**Hand-over after customer visit: palletizing robot with fork gripper**

The customer supplies robots to builders of bagging lines, who fit them into their own cells. Their crews now stack 50 kg bags by hand and can't keep people on the job. They want a palletizing robot on its own stand, complete with a fork gripper that carries the bag from underneath. They expect to take 400 a year.

**Work**
- Payload 180 kg at the tool flange, gripper included. One 50 kg bag at a time.
- Bags 440 to 540 mm wide, up to 650 mm long, 110 to 180 mm thick. The line's own fitter must be able to change width with hand tools and no extra parts.
- Bags arrive on 50 mm rollers at 78 mm pitch.
- Bag centres lie 1.4 to 2.4 m from the robot's centre, from a pallet deck 150 mm above the floor to a stack top at 2.4 m.
- Pallets may stand anywhere round the robot: half a turn each way.
- One bag every 8 seconds over a quarter turn.

**Fit**
- Floor space 1.7 m square. Total mass no more than 2.4 t.
- Tool flange to ISO 9409-1-125-6-M10, because some builders bring other grippers.
- The customer's cabinet gives 400 V three-phase and 24 V. Air is at 6 bar.
- The stand is anchored first. The machine follows by crane, and must find its place without adjustment.

**Surroundings**
Cement and feed dust, with an occasional hose-down. Two shifts.

**Cost**
A middle-priced machine. Buyers compare prices, but a stopped line costs them more.

**Our side**
We are a foundry and machine shop. There is no money for permanent moulds or press tools at this number, and our milling vises open only 180 mm.

## Design

## Where the fork has to go

The shut tines end 447 mm below the tool face. As they swing open, their tips dip 66 mm more, so a bag drops its last 80 mm or so. Over the pallet deck the face therefore works at 0.66 m, and I size the reach for 0.60. Passing over a 2.4 m stack with 100 mm to spare puts it at 2.95 m.

I take arms of 1,280 and 1,350 mm, with offsets of 300 mm at the waist and 260 mm at the wrist. At 0.60 m the tool axis covers 1.15 to 2.64 m. At 2.4 m out, the tool face rises to 2,175 mm above the arm's mounting face, so the stand must be at least 2,947 − 2,175 = 772 mm high. I make it 1,000.

## Choices that the limits settle

| Question | Taken | What loses, and why |
|---|---|---|
| Machine | Arm turning on a waist | A gantry needs legs outside pallets on both sides, at least 4.8 m apart; 1.7 m is allowed |
| Elbow drive | At the shoulder, through a 500 mm crank and a parallel rod | At the elbow, the same reducer and motor add 132 kg × 9.81 × 1.28 m = 1.7 kN m to axis 2, which then needs 8.4 against 7.0 rated |
| Keeping the bag level | Two levelling rods and a triangle | A driven tilt holds 180 × 9.81 × 0.26 = 459 N m, more than the wrist drive's rating |
| Waist stop | Lever that tips over | A fixed block takes its own width out of the full turn |
| Fork cylinder | 63 mm bore | A 50 mm bore gives 103 N m; 133 are needed |

## What each axis needs and gets

Link masses are estimates. Motor torque is multiplied by the ratio and 0.85, then capped by the reducer.

| Axis | Need | Rated / peak, N m |
|---|---|---|
| 1, waist | About 1,600 kg m², with one bag at 2.4 m, × 4.8 rad/s² = 7.7 kN m while speeding up; four ramps of 0.47 s in 8 s make a root mean square of 7.7 × √(4 × 0.47 / 8) = 3.7 | 4,900 / 12,000 |
| 2, lower arm | 435 kg × 9.81 × 1.28 + 190 × 9.81 × 0.64 = 6.7 kN m, leaning fully out; the parallel rod adds about 0.2 | 7,000 / 17,200 |
| 3, upper arm | Payload and wrist: 235 × 9.81 × 1.35 = 3.1 kN m | 7,000 / 17,200 |
| 4, flange | 11.6 kg m² × 26 rad/s² = 0.3 kN m | 400 / 1,200 |

Axes 1 to 3 each have a 6.5 kW motor of the same type. At 4,500 rpm and 203.5:1 it turns an arm at 133°/s. The wrist has a 1.6 kW motor at 81:1. All reducers are bought cycloidal units with their own main bearings.

## Rods that must not fold flat

The parallel rod's pull grows as the arms straighten. At 160° between them, payload and wrist alone give 235 × 9.81 × 1.35 / (0.5 × sin 20°) = 18 kN. The controller therefore keeps the arms 20° to 160° apart.

Behind that limit stand eight polyurethane buffers, good for about 600 J each in 15 mm, or 360 under a crank's horn, which covers only part of the block. Pairs meet the folded and stretched arms; single blocks meet the ends of axes 2 and 3.

Elbow, triangle and wrist pivots run on paired tapered rollers. Each pair has a spacer ground to its own measured gap, so no fitter has to feel for preload.

## A fork that holds against the bag

Ten 12 mm tines a side, 78 mm apart, pass between the rollers. Each fork hangs on a 25 mm shaft. Its cylinder sits on the opposite carriage and pushes the lever with the full bore: 1,680 N × 97 mm = 163 N m.

The worst need is half a bag at 1.8 g and half the pad's force, all at the tips: (450 + 205) N × 203 mm = 133 N m.

Both carriages bolt to the rails at 25 mm steps, and the push rods shorten by 50 mm a step. This gives 594, 544 or 494 mm between the side plates.

## Standing on the floor

With both shoulder drives at peak, 34.4 kN m tries to tip the stand. When the lower arm is upright, its thrust on the shoulder, 1.81 m up, adds 17.2 / 1.28 × 1.81 = 24.3 kN m. With the weight taken at the stand's middle, each anchor on the lifting side then holds at least (58.7 − 20.6 × 0.745) / (2 × 1.19) = 18 kN. The upper arm's kick can add to that, and so can a hit on the end stops, so anchors and floor must be worked out for the worst pose and the hardest hit before release.

The stand is 100 mm square tube on a floor frame of 120 × 80 tube. Its two top plates are 180 mm wide, to suit the vises. They are faced before welding, and drilled together through one jig afterwards.

## Pieces, materials and processes

At 400 a year, sand patterns pay for themselves and permanent moulds don't.

| Family | Material | Process, and what it asks |
|---|---|---|
| Base, frame, arms, crank, parallel rod, reducer covers | Ductile iron | Sand cast, milled, screwed down through their own holes where a vise is too narrow; draft, and mostly cored hollow: 14 mm walls in the lower arm, 10 in the upper |
| Triangle, wrist housing, motor covers | Aluminium A356 | Sand cast, milled, the first two screwed down likewise; all of them move with the robot, so weight counts |
| Stand | Steel S235 | Sawn tube and laser-cut plate, welded; vent holes |
| Waist gears | 42CrMo4 | Turned, bore ground, hobbed last, so no heat distorts the teeth |
| Pins, journals, sleeves | 42CrMo4 | Turned |
| Cone spacers, cable tube, tool flange | C45 | Turned |
| Levelling rods | S355 tube, cast steel eyes | Pinned, welded, then bored in one set-up |
| Gripper deck, rails, carriages, blocks | 6061-T6 | Laser cut or milled |
| Swing arms; fork levers | S355; 42CrMo4 | Laser cut, keyways broached |
| Tines | 42CrMo4 | Bent, then hardened |
| Side plates, finger bars, pad | Stainless 304 | Laser cut, sawn, bent |

Motors, reducers, bearings, seals, cylinders, valves, buffers and connectors are bought.

## Lines through a turning waist

Five lines rise through a fixed tube of 100 mm bore and twist inside it. Arm lines run inside both castings, clamped with slack between clamps. Air hose and valve cable leave under the upper arm. Only 1.1 m hangs free to wind round the flange.

## Building and servicing

1. Weld, drill and paint the stand; press in one round and one diamond pin; anchor it.
2. Join base, waist reducer and frame. Lower them over the pins onto four M20 studs.
3. Add the waist motor, the far shoulder reducer, the lower arm with its crank, the near reducer, then the shoulder motors.
4. Fit the upper arm, wrist, triangle and levelling rods.
5. Pull in the harness, close the base, fill the oil, and hang the gripper.

The shoulder motors unscrew from outside, once the arm is propped, since its brakes sit in them. Four sunk screws hold each shoulder reducer's case while its cover is off.

## Check against the brief

| Target | Verdict |
|---|---|
| 180 kg payload | Drives meet it by calculation, except that axis 2 is too close to call; structure to be tested; gripper to be weighed, with 180 − 50 = 130 kg allowed |
| 1.4 to 2.4 m, deck to 2.4 m stack | Met: 1.15 to 2.64 m at the deck; 328 mm over the stack at 2.4 m out |
| Half a turn each way | Met, ±180° |
| 8 s a bag | To be tested; planned moves add up to 6.8 s |
| Bag width and length | Met: three settings; side plates 720 mm long |
| Bag thickness | Met: pad to tines 210 mm raised, 98 or less lowered |
| Width change by hand | Met: eight clamp bolts and two push-rod screws |
| Rollers | Met: 28 mm gaps for 12 mm tines |
| 1.7 m square | Met: floor frame 1.50 × 1.44 m |
| 2.4 t | 2.1 t estimated; to be weighed |
| Flange, supplies | Flange met: six M10 on a 125 mm circle. Supplies open: the customer must confirm that the cabinet also holds the servo drives and controller |
| Arm finds its place | Met: the pins take a pitch error of 0.4 mm |
| Dust, hosing, two shifts | Open: the fork's 6005 bearings are listed without seals and must become 2RS; life of reducers and bearings to be worked out; sealing to be tested |
| Middle price | Not costed; castings and bought units still to be priced |

Trade-offs I accept, except where I name a change. The model has none of these changes yet: it still shows the arms' reduced-speed buffers and the waist lever without a cushion.
- Axis 2 has little in hand at full lean: 6.9 of 7.0 kN m, on estimated masses. The links must be weighed and the sum redone; if it fails, the upper arm must get lighter or the drive larger. Its rating is a cycle mean, so the arm shouldn't wait there.
- The crank's web is the hardest-worked casting, at an estimated 154 MPa. The iron yields at about 300, but notches and fatigue have yet to be worked out, and may call for a thicker web.
- The arms' buffers, single or paired, stop only an overrun at reduced speed. At 133°/s the load on the elbow alone brings 435 × 2.97² / 2 = 1.9 kJ, and even a pair takes only 1.2, so before release the ends of axes 2 and 3 and the folded and stretched arms need stops that take the loaded arm at full speed, worked out and crash-tested; the castings round them may grow.
- The waist lever must hold the motor's peak torque, 12,000 / 0.31 = 39 kN at its tip, which no sum shows yet, and it has no cushion for a full-speed hit, which at 130°/s brings 1,600 × 2.27² / 2 = 4.1 kJ with the bag at 2.4 m. The arms can stretch to 3.15 m, where the payload alone adds 180 × (3.15² − 2.4²) × 2.27² / 2 = 1.9 kJ. Before release it needs a buffer for either direction, with its travel beyond the half turn, and a stronger lever, pin and pocket, all sized and tested for the hit at full stretch with the full payload.
- The free hose loop can sink an estimated 310 mm below the flange. That is short of the tines, but below the side plates' tops, 237 mm down, where it can catch. It needs a sprung hanger, tried over the flange's full ±300°.
- Some cast and welded edges are still deburred by hand.

design.py (build123d, millimetres) builds the pieces and their assembly, and ends with product, the parts list, where each made piece names the folder of its shop programs. Part 1 of 6:

FILE: design.py
import math
from collections import namedtuple
from functools import cache

from build123d import *


# Links are drawn in side view: x forward, y up, z along their pivots toward the robot's right side.

# Axes
SHOULDER_OUT, SHOULDER_UP = 300, 814.5
LOWER_ARM, UPPER_ARM, CRANK = 1280, 1350, 500
WRIST_OUT, WRIST_DOWN = 260, 247
REAR_PIVOT, FRONT_PIVOT = (-430, 180), (343, 276)
LEAN, DROOP, TOOL_TURN = 2, 30, 5
WAIST_RANGE, LEAN_RANGE, DROOP_RANGE, TOOL_RANGE = (-180, 180), (-42, 85), (-20, 120), (-300, 300)
SPREAD_RANGE = (20, 160)  # between the two arms
PAYLOAD = 180

# Shop sizes
DRAFT, LEAD_IN, SLIP, PRESS, LIGHT_PRESS, PILOT = 1.5, 1, 0.04, 0.05, 0.02, 6
PITCH = {3: 0.5, 4: 0.7, 5: 0.8, 6: 1, 8: 1.25, 10: 1.5, 12: 1.75, 16: 2, 20: 2.5}
CLEAR = {3: 3.4, 4: 4.5, 5: 5.5, 6: 6.6, 8: 9, 10: 11, 12: 13.5, 16: 17.5, 20: 22}
HEAD = {3: 5.5, 4: 7, 5: 8.5, 6: 10, 8: 13, 10: 16, 12: 18, 16: 24}
SOCKET = {3: 2.5, 4: 3, 5: 4, 6: 5, 8: 6, 10: 8, 12: 10, 16: 14}
NUT = {6: (10, 5.2), 8: (13, 6.8), 12: (18, 10.8), 16: (24, 14.8), 20: (30, 18)}
DOWEL, FLANGE_DOWEL, CARRIER_DOWEL, DOWEL_IN = (10, 24), (10, 24), (12, 20), 12
DOWEL_PRESS, DOWEL_PLAY, DOWEL_LAND = 0.04, 0.08, 2.5  # of a diamond dowel; with the pilot's play its head takes a pitch error of 0.2
SUNK_HEAD = 26.9  # ISO 10642 M12

# Calibration: a gauge pin joins two reamed holes with axes 1, 3 and 4 at zero and axis 2 at GAUGE_LEAN
GAUGE, GAUGE_DEPTH, GAUGE_R, GAUGE_ANGLE, GAUGE_LEAN, WAIST_GAUGE = 9, 8, 244, 15, 30, 213

# Pedestal
PEDESTAL, PEDESTAL_X = 1000, 10
BEAM_W, BEAM_H, BEAM_LENGTH, SILL_LENGTH = 120, 80, 1490, 1200
POST, POST_X, POST_Y, TUBE_WALL, TUBE_R, VENT = 100, 415, 320, 5, 8, 6
RAIL_HEIGHTS = (312, 795)
TOP_LENGTH, TOP_WIDTH, TOP_T, TOP_EDGE = 970, 180, 28, 385  # no wider than the vises open
TAIL_BEAM, TAIL_LENGTH, CAP_T = 80, 212, 5
GUSSET, ANCHOR_PLATE, ANCHOR_AT = (60, 90, 10), (245, 335, 15), (80, 65)
POST_LENGTH = PEDESTAL - TOP_T - BEAM_H
SIDE_RAIL_LENGTH, CROSS_RAIL_LENGTH = POST_X - POST, 2 * POST_Y - POST
# A round and a diamond pin guide the base; together they take a pitch error of 0.4
GUIDE_HOLE, GUIDE_PLAY, GUIDE_LAND, GUIDE_NOSE = 25, 0.2, 10, (14, 20)  # nose: tip, length
GUIDE_SHANK, GUIDE_PRESS, DIAMOND_LAND, DIAMOND_ANGLE = (16, 26), 0.04, 8, 30

# Base
BASE_FRONT, BASE_HALF, BASE_CORNER, BASE_RIM, BASE_WALL = 425, 385, 260, 80, 22
BASE_REAR, BASE_RAKE, HOUSING_FRONT, HOUSING_TOP = -668, 17.5, -340, 197
NECK_TOP, NECK_UNDER = 200, 165
FOOT_CIRCLE, FOOT_ANGLES, STUD_ANGLES, FOOT_SEAT = 400, (37.5, 52.5, 127.5, 142.5), (37.5, 127.5), 78
GUIDE_ANGLE, FOOT_SCOOP, SKIRT, RIM_NOTCHES = 52.5, 76, (340, 96), [(-365, -280), (225, 310)]
SIDE_THREADS, SIDE_PLUG_AT, SIDE_PLUG = [(-535, 128), (-620, 62), (20, 15)], (-385, 160), (25, 38)  # plugs: hole, head
PLUG_SQUEEZE = 0.4
OUTLET_X, OUTLET_BOSS, OUTLET_PLUG = -400, 50, (54, 64)  # a spare way out for the user's cables
LID_X, LID, LID_SINK, SHEET, GASKET = -585, (220, 620), 4, 3, 2
SQUEEZED = 0.8 * GASKET
SPONGE, SPONGE_SQUEEZED = 3, 2  # soft closed-cell EPDM under lid and panel: it follows the sheet between the screws
PANEL, PANEL_UP, COVER_LAND = (160, 560), 103, 22
BOX_FLOOR = 22  # the connection box is cast shut; the room before it holds only unbroken lines, and drains round the bottom plate
DRAINS = [(x, y) for x in (-140, 140) for y in (-285, 285)]  # they also take the clamping screws
BASE_RIBS, RIB_FOOT, BOTTOM_REAR = {0: 330, 45: 330, 90: 330, 135: 460, 225: 460, 270: 330, 315: 330}, 12, -490  # angle: radius of its screw
GAUGE_BLOCK, GAUGE_BLOCK_HALF, BLOCK_PLUG = (-262, 194), 25, (23, 4, 12)  # plug DIN 908: collar, its height, thread length
EARTH_BOSS, EARTH_FACE, EARTH_SEAT, BOND_AT = [(-570, 70), (-570, 110)], 36, 22, (-150, 356)
LIFTING_EYES = [(-435, -335), (-435, 335)]
TUBE_D, TUBE_BORE, TUBE_LENGTH, TUBE_FLANGE = 110, 100, 262, 6
TUBE_GROOVE = (105.7, 18, 22)  # root, from, to
TUBE_SCREW_R, TUBE_SCREW_SEAT = 63, 19  # the screws earth the tube and keep it from turning

# Frame
FRAME_UNDER, FRAME_DECK, FRAME_HALF = 360, 443, 314
CHEEK_IN, CHEEK_OUT, CHEEK_SEAT, CHEEK_R = 178, 258, 262, 262
CHEEK_WINDOW, CHEEK_WALL, CHEEK_TOP, CHEEK_THREAD = (270, 520), 42, 1069, (38, 610)
CHEEK_BEVELS, BEVEL_SLOPE, CHEEK_LUGS, GAUGE_NOTCH = {-17: 231, -90: 397}, 30, (233, 307), (50, 10)  # bevels: direction and distance from the shoulder
CHEEK_HOLES = [(150, 560), (400, 560), (537, 831), (200, 1030)]  # for the clamping screws
FRAME_REST = (441, 1016)
WAIST_MOTOR_ANGLE, WAIST_MOTOR_SEAT, GEAR_ROOF = 124, 398, 370
MODULE, PINION_TEETH, GEAR_TEETH, GEAR_FACE, GEAR_WEB, BACKLASH = 4, 19, 80, 24, 12, 0.1
GEAR_CENTRES = MODULE * (PINION_TEETH + GEAR_TEETH) / 2
GEAR_SEAT, GEAR_BORE, GEAR_SCREW_R, PINION_FACE, PINION_LENGTH = 134, 138, 79, 34, 66
GEAR_HUB_R, GEAR_HUB_FACE, OIL_LEVEL = 104, 8, 145
OIL_HOLES = [(-190, -90), (-60, -150), (170, 75)]
SPLICE_X, SPLICE = 330, (110, 130, 56)

# Bought drives
Reducer = namedtuple("Reducer", "carrier_r length plate case_r case flange_r flange spigot_r crank_r input_r pilot screw screw_r screws ratio")
WAIST_REDUCER = Reducer(195, 92, 28, 226, (6, 166), 293, (75, 160), 248, 140, 88, (140, 5), 16, 271, 24, 36)
SHOULDER_REDUCER = Reducer(160, 130, 46, 186, (14, 136), 225, (106, 128), 190, 95, 26, (100, 6), 12, 211, 16, 203.5)
WRIST_REDUCER = Reducer(62, 76, 28, 75, (7, 76), 95, (50, 72), 70, 41, 16, (36, 4), 8, 85, 8, 81)
Motor = namedtuple("Motor", "square flange length cover spigot shaft shaft_length key screw screw_r room_r")
MAIN_MOTOR = Motor(180, 18, 250, 50, 114.3, 35, 70, (10, 3), 12, 100, 65)
WRIST_MOTOR = Motor(110, 12, 160, 42, 95, 19, 40, (6, 2.5), 8, 65, 20)
SPIGOT_HEIGHT, GLAND_THREAD, GLAND_PITCH, GLAND_APART, CORD = 4, 20, 1.5, 30, 3
ECCENTRIC, WAIST_SINK, COVER_GRIP, INPUT_END = 1, 28, 35, 13
MOTOR_THREAD = 15  # blind, so that no oil passes
OIL_PLUG, WRIST_PLUG, WRIST_PLUG_R = (18, 1.5, 10), (10, 1, 8), 61  # DIN 906: thread, pitch, height
CARRIER_RINGS, CASE_SINK = (61, 145), 11  # O-rings inside and outside the shoulder carriers' screws
OUTPUT_FACE = CHEEK_SEAT - SHOULDER_REDUCER.flange[0]
COVER_FLANGE, COVER_HEIGHT, PLUG_R, PLUG_ANGLES, PLUG_BOSS = 14, 61, 168, (90, 156, 270), 50  # fill, level, drain

# Bearings and seals: bore, outside, width
HUB_BEARING, ELBOW_BEARING, WRIST_BEARING = (110, 170, 28), (55, 90, 23), (45, 75, 20)
LINK_BEARING, EYE_BEARING, FORK_BEARING = (45, 85, 28), (30, 62, 23.8), (25, 47, 12)
GEAR_BEARING, CUP_WIDTH = (130, 165, 18), {ELBOW_BEARING: 17.5, WRIST_BEARING: 15.5}  # cups to ISO 355
ELBOW_SEAL, TRIANGLE_SEAL, WRIST_SEAL, EYE_SEAL, TUBE_SEAL = (70, 90, 10), (65, 90, 10), (55, 75, 8), (40, 52, 7), (110, 130, 12)
# Slotted nuts DIN 981: thread, pitch, outside, height
KM6, KM9, KM11, KM14 = (30, 1.5, 45, 7), (45, 1.5, 65, 10), (55, 2, 75, 11), (70, 2, 92, 12)

# Arms. Rows: station, one edge, the other edge, half width, corner radius
LOWER_ROWS = [(-50, -100, 135, 110, 30), (30, -100, 200, 112, 30), (110, -70, 226, 113, 30), (200, -32, 230, 114, 30), (290, -22, 224, 114, 30), (610, -25, 196, 114, 30),
              (880, -31, 158, 115, 30), (990, -36, 136, 128, 26), (1100, -45, 108, 144, 20), (1200, -60, 90, 145, 16), (1285, -68, 68, 145, 14)]
UPPER_ROWS = [(-120, 110, 272, 84, 44), (100, 92, 266, 87, 44), (410, 62, 232, 88, 46), (700, 30, 194, 85, 48), (960, -4, 152, 79, 50), (1170, -36, 108, 76, 48), (1345, -58, 60, 73, 38)]
CRANK_ROWS = [(90, 126, 152, 112, 10), (185, 123, 153, 80, 11), (250, 88, 152, 54, 14), (310, 12, 135, 54, 16), (370, -50, 96, 54, 16), (430, -57, 62, 54, 14), (500, -57, 57, 52, 12)]
CRANK_WEB = [(30, 121, 155, 154, 10), (174, 121, 155, 150, 10), (196, 121, 160, 128, 12), (245, 121, 160, 72, 12), (275, 112, 146, 46, 12)]
LOWER_WALL, UPPER_WALL = 14, 10
HUB_R, HUB_FACE, HUB_GAP, CRANK_INNER = 165, 118, (-96, 76), 120
FORK_R, FORK_IN, FORK_OUT, ELBOW_HUB = 76, 101, 150, 98
UPPER_SLOTS = [((85, 178), (198, 168)), ((462, 149), (632, 120))]
SLOT_R, SLOT_MOUTH = 27, (31, 85)  # the bevelled mouth: radius, and where it is that wide
UPPER_HOLES, UPPER_PADS = [(375, 172), (374, 133), (1141, 58), (1139, 19)], (91, 79)
LOWER_HOLES = [(-46, 872), (110, 205), (30, 1090)]  # the last is for a clamping screw
LUG_R, LUG_IN, LUG_OUT = 56, 30, 62
LINK_HALF, LINK_T, LINK_EYE = 48, 25, 58
LINK_HOLES, CRANK_HOLES = [(0, 115), (0, LOWER_ARM - 115)], [(-170, -130), (-170, 130)]  # for the clamping screws
SLEEVE_D, PIN_HEAD, SLEEVE_PROUD = 55, (88, 10), 0.5  # a sleeve stands proud, so that the nut does not bend the fork
LOWER_PIPS = [(200, 574), (191, 652)]
THRUST_D, THRUST_FACE, THRUST_PLAY = 98, 28, 0.2  # the rings let the parallel rod roll a quarter of a degree
SEAL_GAP = 3  # from a cone to its seal, whose lip faces outward: it keeps dust out and lets old grease pass
SPACER_STOCK = 0.45  # on each end of a cone spacer; the bearings' tolerances widen its gap by up to 0.7
ELBOW_CONE = ELBOW_HUB - ELBOW_SEAL[2] - SEAL_GAP - ELBOW_BEARING[2]
JOURNAL_LOCK, JOURNAL_FLAT = 125, (33, 20)  # flat: from the axis, width

# End stops of the arms: polyurethane buffers, met STOP_PAST degrees beyond each range. One takes 600 J and 80 kN in 15 mm, and no metal meets within that stroke
BUFFER, BUFFER_FOOT, BUFFER_PITCH, STOP_PAST = (100, 50, 45), 12, 60, 1
# Folded, the upper arm's keel meets a pair on a shelf in the lower arm's fork; stretched, its tail meets another pair
Striker = namedtuple("Striker", "x y slope lane")
KEEL_STRIKER, TAIL_STRIKER, SHELF = Striker(320, 33, 14, 26), Striker(-290, -46, 0, 55), 25
# A wedge on each cheek carries two buffers back to back, for two dogs of the crank or of the lower arm
Wedge = namedtuple("Wedge", "direction r z")
DROOP_WEDGE, LEAN_WEDGE, WEDGE_ANGLE, DOG_R = Wedge(-50, 215, 143), Wedge(-125, 225, -129), 21, 262
# End stop of axis 1: the frame's lug tips a lever over in its pocket on the base, and so stops two degrees past either end
TOGGLE_AT, TOGGLE_TURN, TOGGLE_T, TOGGLE_TILT, TOGGLE_PIN = (20, 310, 122), -5, 25, 23, (25, 70)
TOGGLE_FOOT, TOGGLE_BELLY, TOGGLE_TIP, TOGGLE_PLAY = 25, (60, 32), (175, 12), 2  # belly and tip: height, radius
TOGGLE_BOSS, TOGGLE_BOSS_TOP = 170, 195

# Levelling linkage
TRIANGLE_BACK, TRIANGLE_FACE, TRIANGLE_HUB, TRIANGLE_HUB_R = 208, 280, (153, 325), 63
TRIANGLE_BEARINGS, TRIANGLE_WEB, TRIANGLE_SEAL_AT, JOURNAL_END, STUB_END = (212, 282), 82, 192, 166, 319
CAP_D, CAP_HEIGHT, CAP_SCREW_R, ELBOW_COVER = 120, 27, 53, 50
REAR_PIN_FACE, FRONT_PIN_FACE = 305, 205
TRIANGLE_HOLES = [(-358, 199), (-30, 189), (270, 246)]  # for the clamping screws
EYE_D, EYE_WIDTH, EYE_NECK, EYE_GAP, EYE_SHOULDER, EYE_SCREW_R, EYE_COVER = 90, 50, 78, 5, 11, 38, 9
ROD_D, ROD_WALL, PIN_SHANK = 32, 5, (35, 45)
EYE_SPIGOT, WELD_LAND = (ROD_D - 2 * ROD_WALL - 0.3, 45), 6  # the land takes a fillet weld with a leg of 5
CROSS_PIN, CROSS_PIN_AT, ROD_TIE = 6, 30, 850
PIN_GRIPS = (89, 63, 71, 61)  # from each pin's collar to the head of its screw

# Wrist
NOSE_R, NOSE_HALF, WRIST_IN, WRIST_SIDE = 68, 80, 84, 133
WRIST_BOSS = FRONT_PIN_FACE - 2 * EYE_GAP - EYE_WIDTH
WRIST_CONE = NOSE_HALF - WRIST_SEAL[2] - SEAL_GAP - WRIST_BEARING[2]
WRIST_SPAN = WRIST_BOSS + SLEEVE_PROUD
SLEEVE_FLANGE, SLEEVE_SINK, SLEEVE_SCREW_R = 12, 6.5, 35  # the far sleeve is screwed to its cheek
WRIST_NUT = WRIST_BOSS + SLEEVE_FLANGE
FLANGE_T, FLANGE_SINK, ADAPTER_FLANGE, ADAPTER_HEIGHT, ADAPTER_D = 35, 19, 8, 40, 150
FLANGE_D, FLANGE_CIRCLE, FLANGE_BORE, FLANGE_SCREW_R = 160, 125, 80, 28  # ISO 9409-1-125-6-M10
WRIST_UNDER = -WRIST_DOWN + FLANGE_T + WRIST_REDUCER.flange[1] + ADAPTER_FLANGE
WRIST_RIB_TOP, WRIST_RIB_RUN, WRIST_RIB_R, WRIST_RIB_SLOPE = (352, 30), (-28, -145), 24, 10  # it braces the lever's foot on the reducer's ring
WRIST_HOLES = [(110, -45), (230, -78), (300, 160)]  # for the clamping screws
CLAMP_AT, HOSE_CLAMP, UPPER_CLAMP = (180, -141, 112), (24, 52, 58), (410, 205)

# Gripper: x along the bag, z = 0 at the tool flange
DECK, DECK_BORE = (310, 660, 20), 40
GRIP_RAIL, ADJUST_Z = (740, 106, 15), -93
# Each setting moves both carriages in by one hole and shortens both push rods by one: 594, 544 or 494 between the side plates, 144, 94 or 44 between the tines
ADJUST_PITCH, SETTINGS = 25, 3
CLAMP, CLAMP_PLAY = (46, 100, 32), 0.8
CARRIAGE, CARRIAGE_Y, CARRIAGE_TOP, CLAMP_Y = (436, 170, 12), 285, -114, 320
SHAFT_D, SHAFT_Y, SHAFT_Z, KEY, KEY_FLOOR, KEY_ROOF = 25, 275, -163, (8, 7, 18), 8.5, 15.8
SHAFT_GROUND = SHAFT_D - SLIP
BLOCK_X, BLOCK_WIDTH, BLOCK_T, BLOCK_BORE = 183, 76, 20, 41
BLOCK_HEIGHT = CARRIAGE_TOP - CARRIAGE[2] - SHAFT_Z
SWING_X, SWING_T, SWING_OUT, FINGER_THREAD = 220, 20, 105, 76
SHAFT_HALF = SWING_X + SWING_T + 0.2  # the washers seat on the shaft, and leave the bearings free
BAR, BAR_LENGTH, BAR_Y, BAR_Z = 25, 730, 350, -338
FINGERS, FINGER_PITCH, FINGER_D, FINGER_TOP, FINGER_LEG, FINGER_BEND, FINGER_R, FINGER_TINE = 10, 78, 12, 48, 108, 87, 30, 250
LEVER_X, LEVER_R, LEVER_T, FORK_SWING = 78, 105, 15, 45
SIDE_PLATE, SIDE_Y, SIDE_TOP, SIDE_BAR, HANGER_D, HANGER_PITCH, RIB_PITCH = (720, 178, 3), 297, -237, 600, 16, 124, 156
HANGER_FOOT, FOOT_SCREWS = (70, BAR, 15), (-26, 26)
CYLINDER, TRUNNION_Y, TRUNNION_BACK, ROD_OUT = (72, 230, 80), 255, 130, 105
TRUNNION_WIDTH, TRUNNION_HALF, BUSH = 56, 39, (16, 18, 15)
PRESS_BODY, PRESS_STROKE, RAM_PLATE, PAD, PAD_LIP = (54, 96, 175), 125, 12, (420, 300, 3), 25
CYLINDER_Z = round(SHAFT_Z + LEVER_R * math.cos(math.radians(FORK_SWING / 2)))
CLEVIS_Y = SHAFT_Y + LEVER_R * math.sin(math.radians(FORK_SWING / 2))
CLEVIS_REACH, PUSH_ROD, PUSH_D, PUSH_THREAD, PUSH_ENGAGED = 64, 195, 16, 45, 25
PUSH_TUBE, PUSH_BORE, PUSH_LAP, PUSH_PIN = (25, 158), 150, 48, 8
PUSH_HOLES = [PUSH_ROD - PUSH_LAP / 2 - 2 * ADJUST_PITCH * k for k in range(SETTINGS)]

# Harness: each line's diameter and its lane across the bundle
TRUNKS = {"power": (30, 12), "resolvers": (12, 35), "brakes": (7, -8), "air": (12, -19), "user": (12, -33)}
ARM_LINES = {"power": (8, -10), "resolver": (6, -24), "air": (12, 14), "user": (12, 30)}
TRANSIT, TRANSIT_X, TRANSIT_Z = (100, 40), -470, 80  # a split rubber plug, squeezed by its own screws, seals and grips the lines where they leave the box
TRANSIT_BORES = {"power": (12, 14), "resolvers": (28, -20), "brakes": (-4, -26), "air": (-22, 18), "user": (-30, -12)}
DECK_CLAMPS, DECK_CLAMP = [(70, 160, 135), (-120, 60, 270), (0, -260, 335)], 24  # place and heading; height
ARM_CLAMP, ARM_LANE, HOSE_APART, HOSE_LANE, SPLICE_CLAMP = (24, 44, 80), 20, 30, 40, (-35, -21)
CLAMP_SEAT, CLAMP_HEAD = 58, UPPER_PADS[0]  # from an arm's middle to its clamp's boss, and to the head of the screw

# Boards
MEASURE_BOARD, BRAKE_BOARD, BOARD_T, BOARD_EDGE, STANDOFF = (80, 110), (80, 60), 1.6, 5, 12

UP, DOWN = (Align.CENTER, Align.CENTER, Align.MIN), (Align.CENTER, Align.CENTER, Align.MAX)
CUT = Mode.SUBTRACT
SIDE, UPRIGHT, FLIP = Rot(90, 0, 0), Rot(-90, 0, 0), Rot(0, 180, 0)
ALONG_X = Location(Plane.YZ)
BOTH = (Location(), FLIP)


def polar(r, angle):
    return r * math.cos(math.radians(angle)), r * math.sin(math.radians(angle))


def tight(d):
    """The bore that grips a ring of this diameter."""
    return round(d - (PRESS if d > 50 else LIGHT_PRESS), 2)


def circle_of(r, count, z=0.0, first=0.0):
    return [Pos(*polar(r, first + 360 * k / count), z) for k in range(count)]


def corners(dx, dy, z=0.0):
    return [Pos(i * dx, j * dy, z) for i in (-1, 1) for j in (-1, 1)]


def band(*discs):
    """The face inside a band laid anticlockwise round discs (x, y, r); a negative radius is a hollow."""
    runs = []
    for (x0, y0, r0), (x1, y1, r1) in zip(discs, discs[1:] + discs[:1]):
        angle = math.atan2(y1 - y0, x1 - x0) - math.acos((r0 - r1) / math.hypot(x1 - x0, y1 - y0))
        out = Vector(math.cos(angle), math.sin(angle))
        runs.append((Vector(x0, y0) + out * r0, Vector(x1, y1) + out * r1))
    edges = []
    for (a, b), (c, _) in zip(runs, runs[1:] + runs[:1]):
        edges += [Edge.make_line(a, b), Edge.make_tangent_arc(b, b - a, c)]
    return Face(Wire(edges))


def disc(x, y, r):
    return Pos(x, y) * Face(Wire.make_circle(r))


def oblong(x0, y0, x1, y1, r):
    return band((x0 + r, y0 + r, r), (x1 - r, y0 + r, r), (x1 - r, y1 - r, r), (x0 + r, y1 - r, r))


def mound(face, z0, z1, edge=0, draft=DRAFT):
    """A face at z0 drawn to z1 with foundry draft, its far edge rounded."""
    solid = Solid.extrude_taper(face, (0, 0, abs(z1 - z0)), draft)
    if edge:
        solid = solid.fillet(edge, solid.faces().sort_by(Axis.Z)[-1].edges())
    return Pos(0, 0, z0) * (solid if z1 > z0 else solid.mirror(Plane.XY))


def lump(face, z0, z1, edge=0, draft=DRAFT):
    """A face drawn both ways from the parting at z = 0."""
    return mound(face, 0, z1, edge, draft).fuse(mound(face, 0, z0, edge, draft))


def even(rows, count):
    """Rows at even steps, on curves through the given ones that never overshoot them."""
    rates = [[(v - u) / (b[0] - a[0]) for u, v in zip(a, b)] for a, b in zip(rows, rows[1:])]
    slopes = [rates[0], *([2 * p * q / (p + q) if p * q > 0 else 0 for p, q in zip(a, b)] for a, b in zip(rates, rates[1:])), rates[-1]]
    for i in range(count):
        s = rows[0][0] + (rows[-1][0] - rows[0][0]) * i / (count - 1)
        k = min(sum(r[0] <= s for r in rows) - 1, len(rows) - 2)
        h = rows[k + 1][0] - rows[k][0]
        t = (s - rows[k][0]) / h
        yield [(1 + 2 * t) * (1 - t) ** 2 * a + t * (1 - t) ** 2 * h * p + t * t * (3 - 2 * t) * b + t * t * (t - 1) * h * q
               for a, b, p, q in zip(rows[k], rows[k + 1], slopes[k], slopes[k + 1])]


def beam(rows, along, across, count=0):
    """A cast body lofted through rows, smoothly through so many sections or else straight; its flanks lean in from the parting."""
    sections = []
    for s, u0, u1, half, r in even(rows, count) if count else rows:
        lean = half * math.tan(math.radians(DRAFT))
        face = Face(Wire.make_polygon([(u0, 0), (u0 + lean, -half), (u1 - lean, -half), (u1, 0), (u1 - lean, half), (u0 + lean, half)]))
        face = face.fillet_2d(r, [v for v in face.vertices() if abs(v.Y) > 1])
        sections.append(Plane(Vector(along) * s, across, along) * face.outer_wire())
    return Solid.make_loft(sections, ruled=not count)


def inner_rows(rows, wall, corner):
    return [(s, u0 + wall, u1 - wall, half - wall, corner) for s, u0, u1, half, _ in rows]


def section(points):
    """The half section of a round piece from corners (r, z), or (r, z, chamfer)."""
    outline = []
    for before, corner, after in zip(points[-1:] + points[:-1], points, points[1:] + points[:1]):
        at = Vector(corner[:2])
        outline += [at + (Vector(p[:2]) - at).normalized() * corner[2] for p in (before, after)] if len(corner) > 2 else [at]
    return Plane.XZ * Face(Wire.make_polygon(outline))


def holes(places, d, depth, over=0):
    """Plain holes; each place lies on the face, with z pointing out of it."""
    with Locations(*[at * Pos(0, 0, over) for at in places]):
        Cylinder(d / 2, depth + over, align=DOWN, mode=CUT)


def tapped(places, d, depth, over=0):
    """Blind threads, drilled three pitches deeper."""
    holes(places, d, depth, over)
    holes(places, round(d - PITCH[d] + 0.01, 1), depth + 3 * PITCH[d])


def seats(places, *steps):
    """Stepped bores (diameter, depth from the face) with a lead-in."""
    points, top = [(0, 0), (steps[0][0] / 2 + LEAD_IN, 0)], LEAD_IN
    for d, depth in steps:
        points, top = points + [(d / 2, -top), (d / 2, -depth)], depth
    bore = Solid.revolve(section(points + [(0, -top)]), 360, Axis.Z)
    add([at * bore for at in places], mode=CUT)


def pin_seats(places):
    seats(places, (PIN_SHANK[0], PIN_SHANK[1] + 3))
    holes(places, CLEAR[12], max(PIN_GRIPS) + 1)


def grease_ways(places, wall):
    tapped(places, 6, 8)
    holes(places, 4, wall)


def buffer_threads(faces):
    tapped([face * at for face in faces for at in BUFFER_SCREWS], 6, 15)


def gear_outline(teeth):
    """Involute teeth of 20 degrees, the first on +x."""
    pitch_r, alpha = MODULE * teeth / 2, math.radians(20)
    base_r, root_r, tip_r = pitch_r * math.cos(alpha), pitch_r - 1.25 * MODULE, pitch_r + MODULE

    def half(r):
        roll = math.acos(min(base_r / r, 1))
        return math.degrees((math.pi * MODULE / 2 - BACKLASH) / (2 * pitch_r) + math.tan(alpha) - alpha - math.tan(roll) + roll)

    start, blend = max(base_r, root_r), 0.5 * MODULE * (base_r > root_r)
    foot = half(start) + math.degrees(blend / root_r)
    radii, edges = [start + (tip_r - start) * k / 4 for k in range(5)], []
    for k in range(teeth):
        mid, following = 360 * k / teeth, 360 * (k + 1) / teeth
        for way in (-1, 1):
            edges.append(Edge.make_spline([Vector(polar(r, mid + way * half(r))) for r in radii]))
            if blend:
                top, low = [Vector(polar(r, mid + way * half(start))) for r in (start, root_r + blend)]
                edges += [Edge.make_line(top, low), Edge.make_tangent_arc(low, low - top, polar(root_r, mid + way * foot))]
        edges.append(Edge.make_three_point_arc(*[polar(tip_r, mid + way * half(tip_r)) for way in (-1, 0, 1)]))
        edges.append(Edge.make_three_point_arc(*[polar(root_r, a) for a in (mid + foot, (mid + following) / 2, following - foot)]))
    return Face(Wire.combine(edges)[0])


# Hole patterns that two pieces share
FOOT_HOLES = [polar(FOOT_CIRCLE, side * a) for side in (-1, 1) for a in FOOT_ANGLES]
STUDS = [polar(FOOT_CIRCLE, side * a) for side in (-1, 1) for a in STUD_ANGLES]
GUIDES = [polar(FOOT_CIRCLE, side * GUIDE_ANGLE) for side in (-1, 1)]
BASE_SIDE = Pos(0, -BASE_HALF) * Rot(90 - DRAFT, 0, 0)
BOTTOM_SCREWS = [Pos(*polar(r, a)) * FLIP for a, r in BASE_RIBS.items()]
BLOCK_FACES = [Pos(GAUGE_BLOCK[0], 0, GAUGE_BLOCK[1]) * SIDE * side * Pos(0, 0, GAUGE_BLOCK_HALF - 1.4) for side in BOTH]
TOGGLE_PLAN = Pos(TOGGLE_AT[:2]) * Rot(0, 0, TOGGLE_TURN)
TOGGLE_PIVOT = TOGGLE_PLAN * Pos(0, 0, TOGGLE_AT[2]) * SIDE
BASE_EARTHS = [*[Pos(x, y, EARTH_FACE) for x, y in EARTH_BOSS], Pos(*BOND_AT, FOOT_SEAT)]
PLATE_EARTH = Pos(BOND_AT[0], TOP_EDGE, TOP_T / 2) * UPRIGHT
TUBE_SCREWS = circle_of(TUBE_SCREW_R, 2, first=90)
BUFFER_SCREWS = [Pos(way * BUFFER_PITCH / 2, 0) for way in (-1, 1)]
STRIKERS = {striker: Pos(striker.x, striker.y) * Rot(0, 0, striker.slope) for striker in (KEEL_STRIKER, TAIL_STRIKER)}
SHELVES = [Pos(0, LOWER_ARM) * Rot(0, 0, end + way * STOP_PAST - 90) * face * Pos(0, -BUFFER[2]) for face, end, way in zip(STRIKERS.values(), SPREAD_RANGE, (-1, 1))]
SHELF_SEATS = [shelf * Pos(0, 0, way * striker.lane) * UPRIGHT for shelf, striker in zip(SHELVES, STRIKERS) for way in (1, -1)]
WEDGE_SEATS = [Rot(0, 0, wedge.direction + way * WEDGE_ANGLE) * Pos(wedge.r, -way * BUFFER[2], wedge.z) * Rot(-90 * way, 0, 0) for wedge in (DROOP_WEDGE, LEAN_WEDGE) for way in (1, -1)]
HUB_NIPPLES = [Rot(0, 0, -70) * Pos(79, 0, -50) * ALONG_X, Pos(UPPER_ARM, 0) * Rot(0, 0, 30) * Pos(NOSE_R, 0, -20) * ALONG_X]
TRIANGLE_NIPPLE = Rot(0, 0, 150) * Pos(TRIANGLE_HUB_R - 2, 0, 302) * ALONG_X
LID_FACE = Pos(LID_X, 0, HOUSING_TOP - LID_SINK)
PANEL_FACE = Pos(BASE_REAR, 0, 0) * Rot(0, -90 - BASE_RAKE, 0) * Pos(PANEL_UP, 0, 0)
WAIST_MOTOR_AT = Pos(*polar(GEAR_CENTRES, WAIST_MOTOR_ANGLE), WAIST_MOTOR_SEAT)
WAIST_OUTPUT = [polar(150, 60 + 120 * k + a) for k in range(3) for a in (-24, -8, 8, 24)]
SHOULDER_OUTPUT = [polar(r, 60 + 120 * k + a) for k in range(3) for r, a in ((122, -15), (122, 0), (122, 15), (85, 0))]
WRIST_OUTPUT = [polar(FLANGE_SCREW_R, 30 + 60 * k) for k in range(6)]
BRACKET_SCREWS = [Pos(x, y) * FLIP for x, y in ((150, -40), (270, -90))]
WAIST_DOWEL, SHOULDER_DOWEL, WRIST_DOWELS = Rot(0, 0, 20) * Pos(150, 0), Pos(122, 0), [Rot(0, 0, a) * Pos(45, 0) for a in (0, 120)]
ALONG_CIRCLE = Rot(0, 0, 90)  # turns a diamond dowel's lands square to its radius
CASE_HOLDERS = circle_of(SHOULDER_REDUCER.screw_r, 4)  # they hold the reducer while its cover is off
WAIST_PORTS = [Pos(0, r, z) * UPRIGHT for r, z in ((WAIST_REDUCER.case_r, WAIST_REDUCER.plate + 10), (WAIST_REDUCER.flange_r, OIL_LEVEL))]  # drain and level
WRIST_DRAIN = Pos(WRIST_REDUCER.case_r, 0, WRIST_REDUCER.plate + 6) * ALONG_X
JOURNAL_LOCKS = [Pos(0, LOWER_ARM, way * JOURNAL_LOCK) * UPRIGHT for way in (1, -1)]
SLEEVE_SCREWS = circle_of(SLEEVE_SCREW_R, 6, first=30)
LINK_SCREWS = SLEEVE_SCREWS[::2]
TOOL_SCREWS, TOOL_DOWEL = circle_of(FLANGE_CIRCLE / 2, 6, first=30), Pos(FLANGE_CIRCLE / 2, 0)
SPLICE_SCREWS = [Pos(x, 0) for x in (-SPLICE[0] / 2 - 10, SPLICE[0] / 2 + 10)]
PANEL_SOCKETS = {"Power socket": (-5, 18, 63), "Signal socket": (22, 90, 25), "User socket": (-25, -44, 25), "Air inlet": (22, -44, 16)}
GUARD_AT, GUARD, GUARD_WELL, GUARD_SCREWS = Pos(0, -207), (76, 92, 20), 25, [Pos(0, y) for y in (-38, 38)]
WELLS, BUTTON_D = corners(18, 18), 16
BUTTONS = [GUARD_AT * at for at in WELLS]
MEASURE_AT, BRAKE_AT, BATTERY_AT, EARTH_AT = Pos(0, 190), Pos(0, -115), Pos(-30, 92), Pos(46, 50)
BATTERY_SCREWS = [Pos(0, y) for y in (-29, 29)]
RAIL_SCREWS = (-300, -150, 0, 150, 300)
SLOT_Z, SLOT_PITCH = -52, 60
LEVER_PIN = polar(LEVER_R, 90 - FORK_SWING / 2)
VALVE_SCREWS = [Pos(y, SLOT_Z) for y in (-SLOT_PITCH, SLOT_PITCH)]
RAIL_HOSE_CLAMP = Pos(-3 * SLOT_PITCH, SLOT_Z)
PRESS_SCREWS, PAD_SCREWS = corners(36, 10), corners(16, 20)
RAIL_X = (DECK[0] + GRIP_RAIL[2]) / 2
CLAMP_SCREWS, BLOCK_SCREWS, TRUNNION_SCREWS = (-15.5, 15.5), (-28, 28), (-18, 18)
CLAMP_BOLTS = (-ADJUST_PITCH, ADJUST_PITCH)
TRUNNION_XS = [side * (TRUNNION_HALF + BUSH[2] / 2) - LEVER_X for side in (-1, 1)]
FINGER_XS = [(k - (FINGERS - 1) / 2) * FINGER_PITCH for k in range(FINGERS)]
SWING_XS = [side * (SWING_X + SWING_T / 2) for side in (-1, 1)]
KEY_XS = [LEVER_X, *[side * (SHAFT_HALF - KEY[2] / 2) for side in (-1, 1)]]
HANGERS = [(k * HANGER_PITCH, SIDE_Y + SIDE_PLATE[2] + BAR / 2) for k in (-1, 0, 1)]


def case_screws(size, z=0.0):
    return circle_of(size.screw_r, size.screws, z, 180 / size.screws)


def motor_screws(size, z=0.0):
    return circle_of(size.screw_r, 4, z, 45)


def motor_cover_screws(size, z=0.0):
    return corners(size.square / 2 - 10, round(size.square / 5), z)


def cover_screws(size, z=0.0):
    """Eight screws round a sheet cover."""
    dx, dy = (size[0] - COVER_LAND) / 2, (size[1] - COVER_LAND) / 2 - 2
    return [Pos(x, dy * k / 3, z) for x in (-dx, dx) for k in (-3, -1, 1, 3)]


def board_screws(size, z=0.0):
    return corners(size[0] / 2 - BOARD_EDGE, size[1] / 2 - BOARD_EDGE, z)


def gland_places(size):
    return [Pos(x, -size.square / 2, size.cover / 2 - 3) * SIDE for x in (-GLAND_APART / 2, GLAND_APART / 2)]


# ---------------------------------------------------------------- pedestal

def box_tube(width, height, length):
    with BuildPart() as tube:
        with BuildSketch():
            RectangleRounded(width, height, TUBE_R)
            RectangleRounded(width - 2 * TUBE_WALL, height - 2 * TUBE_WALL, TUBE_R - TUBE_WALL, mode=CUT)
        extrude(amount=length / 2, both=True)
        holes([Pos(0, -height / 2, 0) * SIDE], VENT, TUBE_WALL)  # vent for welding
    return tube.part


def tube_cap(width, height):
    with BuildPart() as cap:
        with BuildSketch():
            RectangleRounded(width - TUBE_WALL, height - TUBE_WALL, TUBE_R - 2)
        extrude(amount=CAP_T)
    return cap.part


@cache
def make_floor_beam():
    return box_tube(BEAM_W, BEAM_H, BEAM_LENGTH)


@cache
def make_sill():
    return box_tube(BEAM_W, BEAM_H, SILL_LENGTH)


@cache
def make_post():
    return box_tube(POST, POST, POST_LENGTH)


@cache
def make_side_rail():
    return box_tube(POST, POST, SIDE_RAIL_LENGTH)


@cache
def make_cross_rail():
    return box_tube(POST, POST, CROSS_RAIL_LENGTH)


@cache
def make_tail_beam():
    return box_tube(TAIL_BEAM, TAIL_BEAM, TAIL_LENGTH)


@cache
def make_beam_cap():
    return tube_cap(BEAM_W, BEAM_H)


@cache
def make_tail_cap():
    return tube_cap(TAIL_BEAM, TAIL_BEAM)


@cache
def make_gusset():
    width, height, t = GUSSET
    with BuildPart() as gusset:
        with BuildSketch():
            Polygon((10, 0), (width, 0), (width, 5), (5, height), (0, height), (0, 10), align=None)
        extrude(amount=t)
    return gusset.part


@cache
def make_anchor_plate():
    width, depth, t = ANCHOR_PLATE
    with BuildPart() as plate:
        with BuildSketch():
            Polygon((10, 0), (width, 0), (width, 10), (10, depth), (0, depth), (0, 10), align=None)
        extrude(amount=t)
        holes([Pos(*ANCHOR_AT, t)], 24, t)
    return plate.part


@cache
def seat_plate():
    """Faced first, welded on while it is clamped to a flat table with its fellow, and then drilled with it through one jig."""
    rear = PEDESTAL_X - POST_X - POST / 2
    with BuildPart() as plate:
        extrude(oblong(rear, TOP_EDGE - TOP_WIDTH, rear + TOP_LENGTH, TOP_EDGE, 5), TOP_T)
        holes([Pos(x, y, TOP_T) for x, y in STUDS if y > 0], 20, TOP_T)
        holes([Pos(*GUIDES[1], TOP_T)], GUIDE_SHANK[0], TOP_T)
    return plate.part


@cache
def make_top_plate():
    with BuildPart() as plate:
        add(seat_plate())
        tapped([PLATE_EARTH], 6, 13)
    return plate.part


@cache
def make_near_top_plate():
    with BuildPart() as plate:
        mirror(seat_plate(), Plane.XZ)
    return plate.part


@cache
def make_guide_pin():
    shank, r, (tip, nose) = (GUIDE_SHANK[0] + GUIDE_PRESS) / 2, (GUIDE_HOLE - GUIDE_PLAY) / 2, GUIDE_NOSE
    return turned([(0, -GUIDE_SHANK[1]), (shank, -GUIDE_SHANK[1], LEAD_IN), (shank, 0), (r, 0), (r, GUIDE_LAND), (tip / 2, GUIDE_LAND + nose), (0, GUIDE_LAND + nose)])


def diamond_flats(d=GUIDE_HOLE - GUIDE_PLAY, land=DIAMOND_LAND):
    """They leave two lands, which stand square to the line between the pins."""
    edge = math.sqrt(d ** 2 - land ** 2) / 2
    x, y = polar(1, 90 - DIAMOND_ANGLE)
    return [Plane((i * edge, j * land / 2), z_dir=(i * x, j * y, 0)) for i, j in ((1, 1), (1, -1), (-1, -1), (-1, 1))]


@cache
def make_diamond_pin():
    with BuildPart() as pin:
        add(make_guide_pin())
        for flat in diamond_flats():
            split(bisect_by=flat, keep=Keep.BOTTOM)
    return pin.part


def dowel_blank(d, length):
    """Its shank is pressed in below z = 0."""
    shank, head, height = (d + DOWEL_PRESS) / 2, (d - DOWEL_PLAY) / 2, length - DOWEL_IN
    return turned([(0, -DOWEL_IN), (shank, -DOWEL_IN, LEAD_IN), (shank, -LEAD_IN), (head, 0), (head, height, LEAD_IN), (0, height)])


def diamond_dowel(d, length):
    """It is set with its lands along the pitch circle: they clock a reducer's carrier, and leave the centring to its pilot."""
    head, shank = [split(dowel_blank(d, length), Plane.XY, keep) for keep in (Keep.TOP, Keep.BOTTOM)]
    with BuildPart() as dowel:
        add(head)
        for flat in diamond_flats(d - DOWEL_PLAY, DOWEL_LAND):
            split(bisect_by=flat, keep=Keep.BOTTOM)
        add(shank)
    return dowel.part


@cache
def make_carrier_dowel():
    return diamond_dowel(*CARRIER_DOWEL)


@cache
def make_flange_dowel():
    return diamond_dowel(*FLANGE_DOWEL)


# ---------------------------------------------------------------- base

def base_plan(inset=0):
    x, y, rear = BASE_FRONT - BASE_CORNER, BASE_HALF - BASE_CORNER, BASE_REAR - 70
    return band((rear, 30 - BASE_HALF, 30 - inset), (x, -y, BASE_CORNER - inset), (x, y, BASE_CORNER - inset), (rear, BASE_HALF - 30, 30 - inset))


def box_plan(wall=0):
    y, rear = BASE_HALF - BASE_WALL - 32, BASE_REAR - 100
    return band((rear, -y, 30 + wall), (-395, -y, 30 + wall), (0, 0, wall - 464), (-395, y, 30 + wall), (rear, y, 30 + wall))


@cache
def base_hollow():
    """The room under the base, round its foot bosses and ribs."""
    with BuildPart() as hollow:
        add(mound(base_plan(BASE_WALL), -1, BASE_RIM - BASE_WALL, draft=2))
        add([mound(oblong(x0, -400, x1, 400, 5), -1, 8, draft=20) for x0, x1 in RIM_NOTCHES])
        add([mound(disc(x, y, 26), BASE_RIM, -2, draft=1) for x, y in FOOT_HOLES], mode=CUT)
        revolve(section([(0, 0), (345, 0), (343, 57), (320, 74), (235, 86), (184, 100), (180, NECK_UNDER - 2, 4), (0, NECK_UNDER - 2)]), Axis.Z)
        add([Rot(0, 0, a) * mound(oblong(190, -12, 530, 12, 8), 110, RIB_FOOT, draft=2) for a in BASE_RIBS], mode=CUT)  # ribs
        add(mound(oblong(-520, -85, -100, 85, 20), 0, 128, 14, 2))  # cable tunnel
        add(mound(box_plan(20), HOUSING_TOP, RIB_FOOT, draft=2), mode=CUT)
        add(mound(oblong(-900, -500, -640, 500, 10), HOUSING_TOP, -2, draft=2), mode=CUT)
        split(bisect_by=Plane.XY)
    return hollow.part


def base_neck():
    """The cone under the waist, scooped out round each pair of feet."""
    with BuildPart() as neck:
        with BuildSketch(Plane.XZ) as wall:
            Polygon((0, 60), (372, 60), (372, BASE_RIM - 1), SKIRT, (228, 112), (222, 160), (198, 168), (195, NECK_TOP), (0, NECK_TOP), align=None)
            fillet(wall.vertices().filter_by(lambda v: BASE_RIM < v.Y < 150), 30)
            fillet(wall.vertices().filter_by(lambda v: 150 < v.Y < 180), 12)
        revolve(axis=Axis.Z)
        add([mound(band((*a, FOOT_SCOOP), (*b, FOOT_SCOOP)), BASE_RIM + 40, BASE_RIM - 3, 12, 15) for a, b in zip(FOOT_HOLES[::2], FOOT_HOLES[1::2])], mode=CUT)
    return neck.part


@cache
def base_form():
    with BuildPart() as base:
        add(mound(base_plan(), 0, HOUSING_TOP))
        with BuildSketch(Plane.XZ) as step:
            Polygon((HOUSING_FRONT, BASE_RIM), (500, BASE_RIM), (500, 250), (-430, 250), (-430, HOUSING_TOP), (HOUSING_FRONT - 10, HOUSING_TOP), align=None)
            fillet(step.vertices().sort_by_distance((HOUSING_FRONT, HOUSING_TOP))[0], 48)
            fillet(step.vertices().sort_by_distance((HOUSING_FRONT, BASE_RIM))[0], 14)
        extrude(amount=BASE_HALF + 10, both=True, mode=CUT)
        fillet([e for e in base.edges() if e.bounding_box().min.Z > BASE_RIM - 1 and (e.bounding_box().size.Y < 300 or e.center().X < BASE_REAR)], 10)
        revolve(section([(0, BASE_RIM + 1), (425, BASE_RIM + 1), (440, BASE_RIM + 16), (450, 250), (0, 250)]), Axis.Z, mode=CUT)
        add(base_neck())
        add(mound(band((OUTLET_X - 60, 0, OUTLET_BOSS), (OUTLET_X, 0, OUTLET_BOSS)), 140, HOUSING_TOP, 8, 3))
        add(mound(oblong(-480, -108, -150, 108, 30), 60, 150, 22, 3))
        add(mound(oblong(GAUGE_BLOCK[0] - 29, -GAUGE_BLOCK_HALF, GAUGE_BLOCK[0] + 29, GAUGE_BLOCK_HALF, 8), 140, GAUGE_BLOCK[1] + 28, 5, 2))
        add(TOGGLE_PLAN * mound(oblong(-TOGGLE_BOSS / 2, -TOGGLE_PIN[1] / 2 - 2, TOGGLE_BOSS / 2, TOGGLE_PIN[1] / 2 + 2, 16), BASE_RIM, TOGGLE_BOSS_TOP, 5))
    return base.part


@cache
def base_core():
    """It forms the raked back of the connection housing, its room and its three openings."""
    x, y = LID[0] / 2 - COVER_LAND, LID[1] / 2 - COVER_LAND
    with BuildPart() as room:
        add([mound(box_plan(), BOX_FLOOR + 10, end, edge, 2) for end, edge in ((HOUSING_TOP - 25, 18), (BOX_FLOOR, 8))])
        add([mound(disc(*at, 20), HOUSING_TOP, HOUSING_TOP - 44, 4, 2) for at in LIFTING_EYES], mode=CUT)
        add(mound(oblong(TRANSIT_X - 24, -70, TRANSIT_X + 30, 70, 10), HOUSING_TOP, 0, draft=1), mode=CUT)
        add(mound(band(*[(x, y, 16) for x, y in EARTH_BOSS]), RIB_FOOT, EARTH_FACE + 2, 3, 3), mode=CUT)
        split(bisect_by=Plane(PANEL_FACE).offset(-BASE_WALL), keep=Keep.BOTTOM)
    with BuildPart() as core:
        add(mound(oblong(-850, -BASE_HALF - 40, -600, BASE_HALF + 40, 20), -30, HOUSING_TOP + 30))
        split(bisect_by=Plane(PANEL_FACE))
        add(room.part)
        add(mound(oblong(LID_X - x, -y, LID_X + x, y, 20), 160, HOUSING_TOP + 30))
        with BuildSketch(Plane(PANEL_FACE)):
            RectangleRounded(PANEL[0] - 2 * COVER_LAND, PANEL[1] - 2 * COVER_LAND, 12)
        extrude(amount=BASE_WALL + 5, both=True)
        with Locations(Pos(TRANSIT_X, 0, TRANSIT_Z) * ALONG_X):
            Cylinder(TRANSIT[0] / 2, TRANSIT[1] + 20)
    return core.part

def toggle_pocket():
    """The lever's belly nests in either end of it."""
    (height, r), (reach, tip) = TOGGLE_BELLY, TOGGLE_TIP
    side = [(*polar(height, 90 - TOGGLE_TILT), r), (*polar(reach, 90 - TOGGLE_TILT), tip + 3 * TOGGLE_PLAY)]
    with BuildPart() as pocket:
        extrude(TOGGLE_PIVOT * band((0, 0, TOGGLE_FOOT + TOGGLE_PLAY), *side, *[(-x, y, r) for x, y, r in side[::-1]]), (TOGGLE_T + TOGGLE_PLAY) / 2, both=True)
    return pocket.part


@cache
def make_base():
    pilot_d, pilot_height = WAIST_REDUCER.pilot
    with BuildPart() as base:
        add(base_form())
        add([base_hollow(), base_core(), toggle_pocket()], mode=CUT)
        seats([Pos(0, 0, NECK_TOP)], (pilot_d, pilot_height + TUBE_FLANGE), (TUBE_D, NECK_TOP - NECK_UNDER + 3))
        holes([Pos(x, y, NECK_TOP) for x, y in WAIST_OUTPUT], CLEAR[16], NECK_TOP - NECK_UNDER)
        holes([Pos(x, y, NECK_UNDER) for x, y in WAIST_OUTPUT], 28, 3)
        holes([Pos(x, y, FOOT_SEAT + 12) for x, y in FOOT_HOLES], 44, 12)
        holes([Pos(x, y, FOOT_SEAT) for x, y in FOOT_HOLES], 24, FOOT_SEAT)
        holes([Pos(x, y, FOOT_SEAT) for x, y in GUIDES], GUIDE_HOLE, FOOT_SEAT)
        holes([Pos(0, 0, NECK_TOP) * WAIST_DOWEL], CARRIER_DOWEL[0], DOWEL_IN + 2)
        holes([Pos(GAUGE_BLOCK[0] + 30, 0, WAIST_GAUGE) * ALONG_X], GAUGE, 60)
        holes([Pos(OUTLET_X, 0, HOUSING_TOP)], OUTLET_PLUG[0], 75)
        holes([BASE_SIDE * Pos(SIDE_PLUG_AT)], SIDE_PLUG[0], 14, 1)  # for a lifting hook
        tapped([BASE_SIDE * Pos(at) for at in SIDE_THREADS], 8, 12, 1)
        holes([Pos(x, y, 110) for x, y in DRAINS], PILOT, 60)
        with BuildSketch(Plane(LID_FACE)):
            RectangleRounded(LID[0] + 4, LID[1] + 4, 12)
        extrude(amount=LID_SINK, mode=CUT)
        tapped([LID_FACE * at for at in cover_screws(LID)] + [PANEL_FACE * at for at in cover_screws(PANEL)], 6, 13)
        tapped([Pos(0, 0, RIB_FOOT) * at for at in BOTTOM_SCREWS], 6, 15)
        tapped([Pos(*at, HOUSING_TOP) for at in LIFTING_EYES], 20, 28)
        tapped([turn * Pos(0, -BASE_HALF + 1, 52) * SIDE for turn in (Location(), Rot(0, 0, 180))], 16, 16, 2)
        holes(BLOCK_FACES[:1], OIL_PLUG[0], 2 * GAUGE_BLOCK_HALF, 1)  # for the holder of the calibration gauge
        holes([TOGGLE_PIVOT * Pos(0, 0, TOGGLE_PIN[1] / 2)], TOGGLE_PIN[0], TOGGLE_PIN[1] + 2, 2)
        holes([Pos(TOGGLE_AT)], PILOT, TOGGLE_AT[2] - RIB_FOOT)  # drains the pocket
        holes(BASE_EARTHS, EARTH_SEAT, 0, 3)
        tapped(BASE_EARTHS, 6, 13)
        under_tube = [Pos(0, 0, NECK_UNDER) * at * FLIP for at in TUBE_SCREWS]
        holes(under_tube, TUBE_SCREW_SEAT, 0, 3)
        holes(under_tube, CLEAR[6], NECK_TOP - NECK_UNDER)
    return base.part


@cache
def make_stop_lever():
    with BuildPart() as lever:
        extrude(band((0, 0, TOGGLE_FOOT), (0, *TOGGLE_BELLY), (0, *TOGGLE_TIP), (0, *TOGGLE_BELLY)), TOGGLE_T)
        holes([FLIP], TOGGLE_PIN[0] + 0.5, TOGGLE_T)
    return lever.part


# ---------------------------------------------------------------- frame

def cheek(outline, way):
    """Half of the frame's body, bevelled along its front and bottom edges."""
    with BuildPart() as half:
        add(mound(outline, 0, way * CHEEK_OUT, 14, 1))
        across, up = polar(1, 90 - BEVEL_SLOPE)
        for angle, distance in CHEEK_BEVELS.items():
            edge = Vector(SHOULDER_OUT, SHOULDER_UP, way * CHEEK_OUT) + Vector(polar(distance, angle))
            split(bisect_by=Plane(edge, z_dir=(*polar(across, angle), way * up)), keep=Keep.BOTTOM)
    return half.part


@cache
def frame_form():
    shoulder, pivot = (SHOULDER_OUT, SHOULDER_UP), (SHOULDER_OUT + REAR_PIVOT[0], SHOULDER_UP + REAR_PIVOT[1])
    foot = ((120, 412, 30), (415, 417, 35), (*shoulder, CHEEK_R))
    with BuildPart() as table:
        plan = band((-130, -FRAME_HALF + 90, 90), (120, -FRAME_HALF + 90, 90), (215, -110, 90), (235, 0, 90), (215, 110, 90), (120, FRAME_HALF - 90, 90), (-130, FRAME_HALF - 90, 90), (-70, 0, 252))
        extrude(Plane(UPRIGHT).offset(FRAME_UNDER + 4) * plan, 86)
        chamfer(table.faces().sort_by(Axis.Y)[-1].edges(), 17)
        add(lump(oblong(-400, 300, 400, FRAME_DECK + 7, 10), -330, 330, draft=1), mode=Mode.INTERSECT)
    with BuildPart() as frame:
        add(table.part)
        add(cheek(band(*foot, (*pivot, 54), (-60, 680, -58), (-32, 478, -30), (-40, 412, 26)), 1))
        add(cheek(band(*foot, (15, 600, -70), (55, 478, -30), (40, 412, 26)), -1))
        notch = oblong(GAUGE_R - 11, -GAUGE_NOTCH[0] / 2, CHEEK_R + 20, GAUGE_NOTCH[0] / 2, 8)
        add(Pos(shoulder) * Rot(0, 0, GAUGE_ANGLE) * mound(notch, CHEEK_OUT + 1, CHEEK_OUT - GAUGE_NOTCH[1], draft=10), mode=CUT)
        pads = [Pos(shoulder) * disc(*polar(236, a), 24) for a in CHEEK_LUGS] + [Pos(CHEEK_THREAD) * oblong(-20, -28, 20, 28, 8)]
        add([mound(pad, CHEEK_OUT - 2, CHEEK_SEAT - 1, draft=15) for pad in pads])
        add([mound(disc(*shoulder, SHOULDER_REDUCER.flange_r + 4), way * (CHEEK_OUT - 2), way * CHEEK_SEAT, draft=15) for way in (1, -1)])
        add(mound(disc(*pivot, 35), CHEEK_OUT - 20, REAR_PIN_FACE, draft=3))
        add(mound(disc(*FRAME_REST, 11), 16 - CHEEK_OUT, -CHEEK_OUT - 1))  # the stub of a post that it rests on for milling
        split(bisect_by=Plane(UPRIGHT).offset(CHEEK_TOP), keep=Keep.BOTTOM)  # it stands on these flats for milling
        with Locations(UPRIGHT * Pos(0, 0, FRAME_UNDER)):
            Cylinder(WAIST_REDUCER.flange_r, 8, align=UP)
        lug = band((-53, 283, 8), (13, 283, 8), (33, 353, -12), (45, 377, 12), (-85, 377, 12), (-73, 353, -12))
        add(mound(lug, WAIST_REDUCER.flange_r + 5, FRAME_HALF))  # it strikes the stop lever
    return frame.part


def stop_wedge(wedge):
    """It grows from the pocket of a cheek, and is stepped round the reducer's case."""
    way = math.copysign(1, wedge.z)
    ends = [Vector(wedge.r + end * BUFFER[0] / 2, -BUFFER[2] - 5).rotate(Axis.Z, WEDGE_ANGLE) for end in (-1, 1)]
    outline = band(*[(at.X, -at.Y, 5) for at in ends], *[(at.X, at.Y, 5) for at in ends[::-1]])
    inner, outer = abs(wedge.z) - BUFFER[1] / 2, abs(wedge.z) + BUFFER[1] / 2
    with BuildPart() as lug:
        extrude(Rot(0, 0, wedge.direction) * Pos(0, 0, way * inner) * outline, CHEEK_OUT - CHEEK_WALL + 1 - inner, dir=(0, 0, way))
        extrude(Pos(0, 0, way * outer) * disc(0, 0, SHOULDER_REDUCER.spigot_r + 1), CHEEK_OUT, dir=(0, 0, way), mode=CUT)
    return Pos(SHOULDER_OUT, SHOULDER_UP) * lug.part


@cache
def frame_gap_core():
    """Between the cheeks, with the pockets in their inner faces and the well of the waist motor."""
    half = MAIN_MOTOR.square / 2 + 6
    with BuildPart() as core:
        add(lump(oblong(-360, FRAME_DECK, 640, 1150, 40), -CHEEK_IN, CHEEK_IN, 16, 1))
        front = ((400, 476, 22), (SHOULDER_OUT, SHOULDER_UP, CHEEK_R - 30))  # pockets
        add(mound(band(*front, (SHOULDER_OUT + REAR_PIVOT[0], SHOULDER_UP + REAR_PIVOT[1], 24), (-60, 680, -88), (60, 476, 22)), CHEEK_IN - 20, CHEEK_OUT - CHEEK_WALL, 8, 3))
        add(mound(band(*front, (15, 600, -99), (140, 476, 22)), 20 - CHEEK_IN, CHEEK_WALL - CHEEK_OUT, 8, 3))
        add(UPRIGHT * WAIST_MOTOR_AT * mound(oblong(-half, -half, half, half, 16), 75, 0, draft=1))
        add([stop_wedge(DROOP_WEDGE), stop_wedge(LEAN_WEDGE)], mode=CUT)
    return core.part


@cache
def frame_gear_core():
    """The oil space over the waist gears, round the hub of the centre gear's bearing."""
    side = [(-130, 224, 52), (120, 224, 52), (215, 256, -30), (385, 190, 36)]
    bore = GEAR_BEARING[1] / 2 - 3.5
    with BuildPart() as core:
        revolve(section([(0, FRAME_UNDER), (242, FRAME_UNDER), (238, FRAME_DECK - 22, 8), (0, FRAME_DECK - 22)]), Axis.Z)
        add(mound(band(*[(x, -y, r) for x, y, r in side], *side[::-1], (-70, 0, 222)), FRAME_UNDER + 42, FRAME_DECK - 21, 6, 2))
        revolve(section([(bore, FRAME_UNDER), (GEAR_HUB_R - 2, FRAME_UNDER), (GEAR_HUB_R, FRAME_DECK), (bore, FRAME_DECK)]), Axis.Z, mode=CUT)
        add(WAIST_MOTOR_AT * mound(oblong(-116, -116, 116, 116, 30), 40, GEAR_ROOF - WAIST_MOTOR_SEAT, draft=3), mode=CUT)
        with Locations((0, 0, FRAME_UNDER)):
            Cylinder(bore, GEAR_HUB_FACE + GEAR_BEARING[2] + 2, align=UP)
    return UPRIGHT * core.part


def cheek_windows():
    x, y = CHEEK_WINDOW
    return [mound(oblong(x - 54, y - 31, x + 54, y + 31, 30), way * (CHEEK_OUT + 1), way * (CHEEK_OUT - CHEEK_WALL - 4), draft=3) for way in (1, -1)]
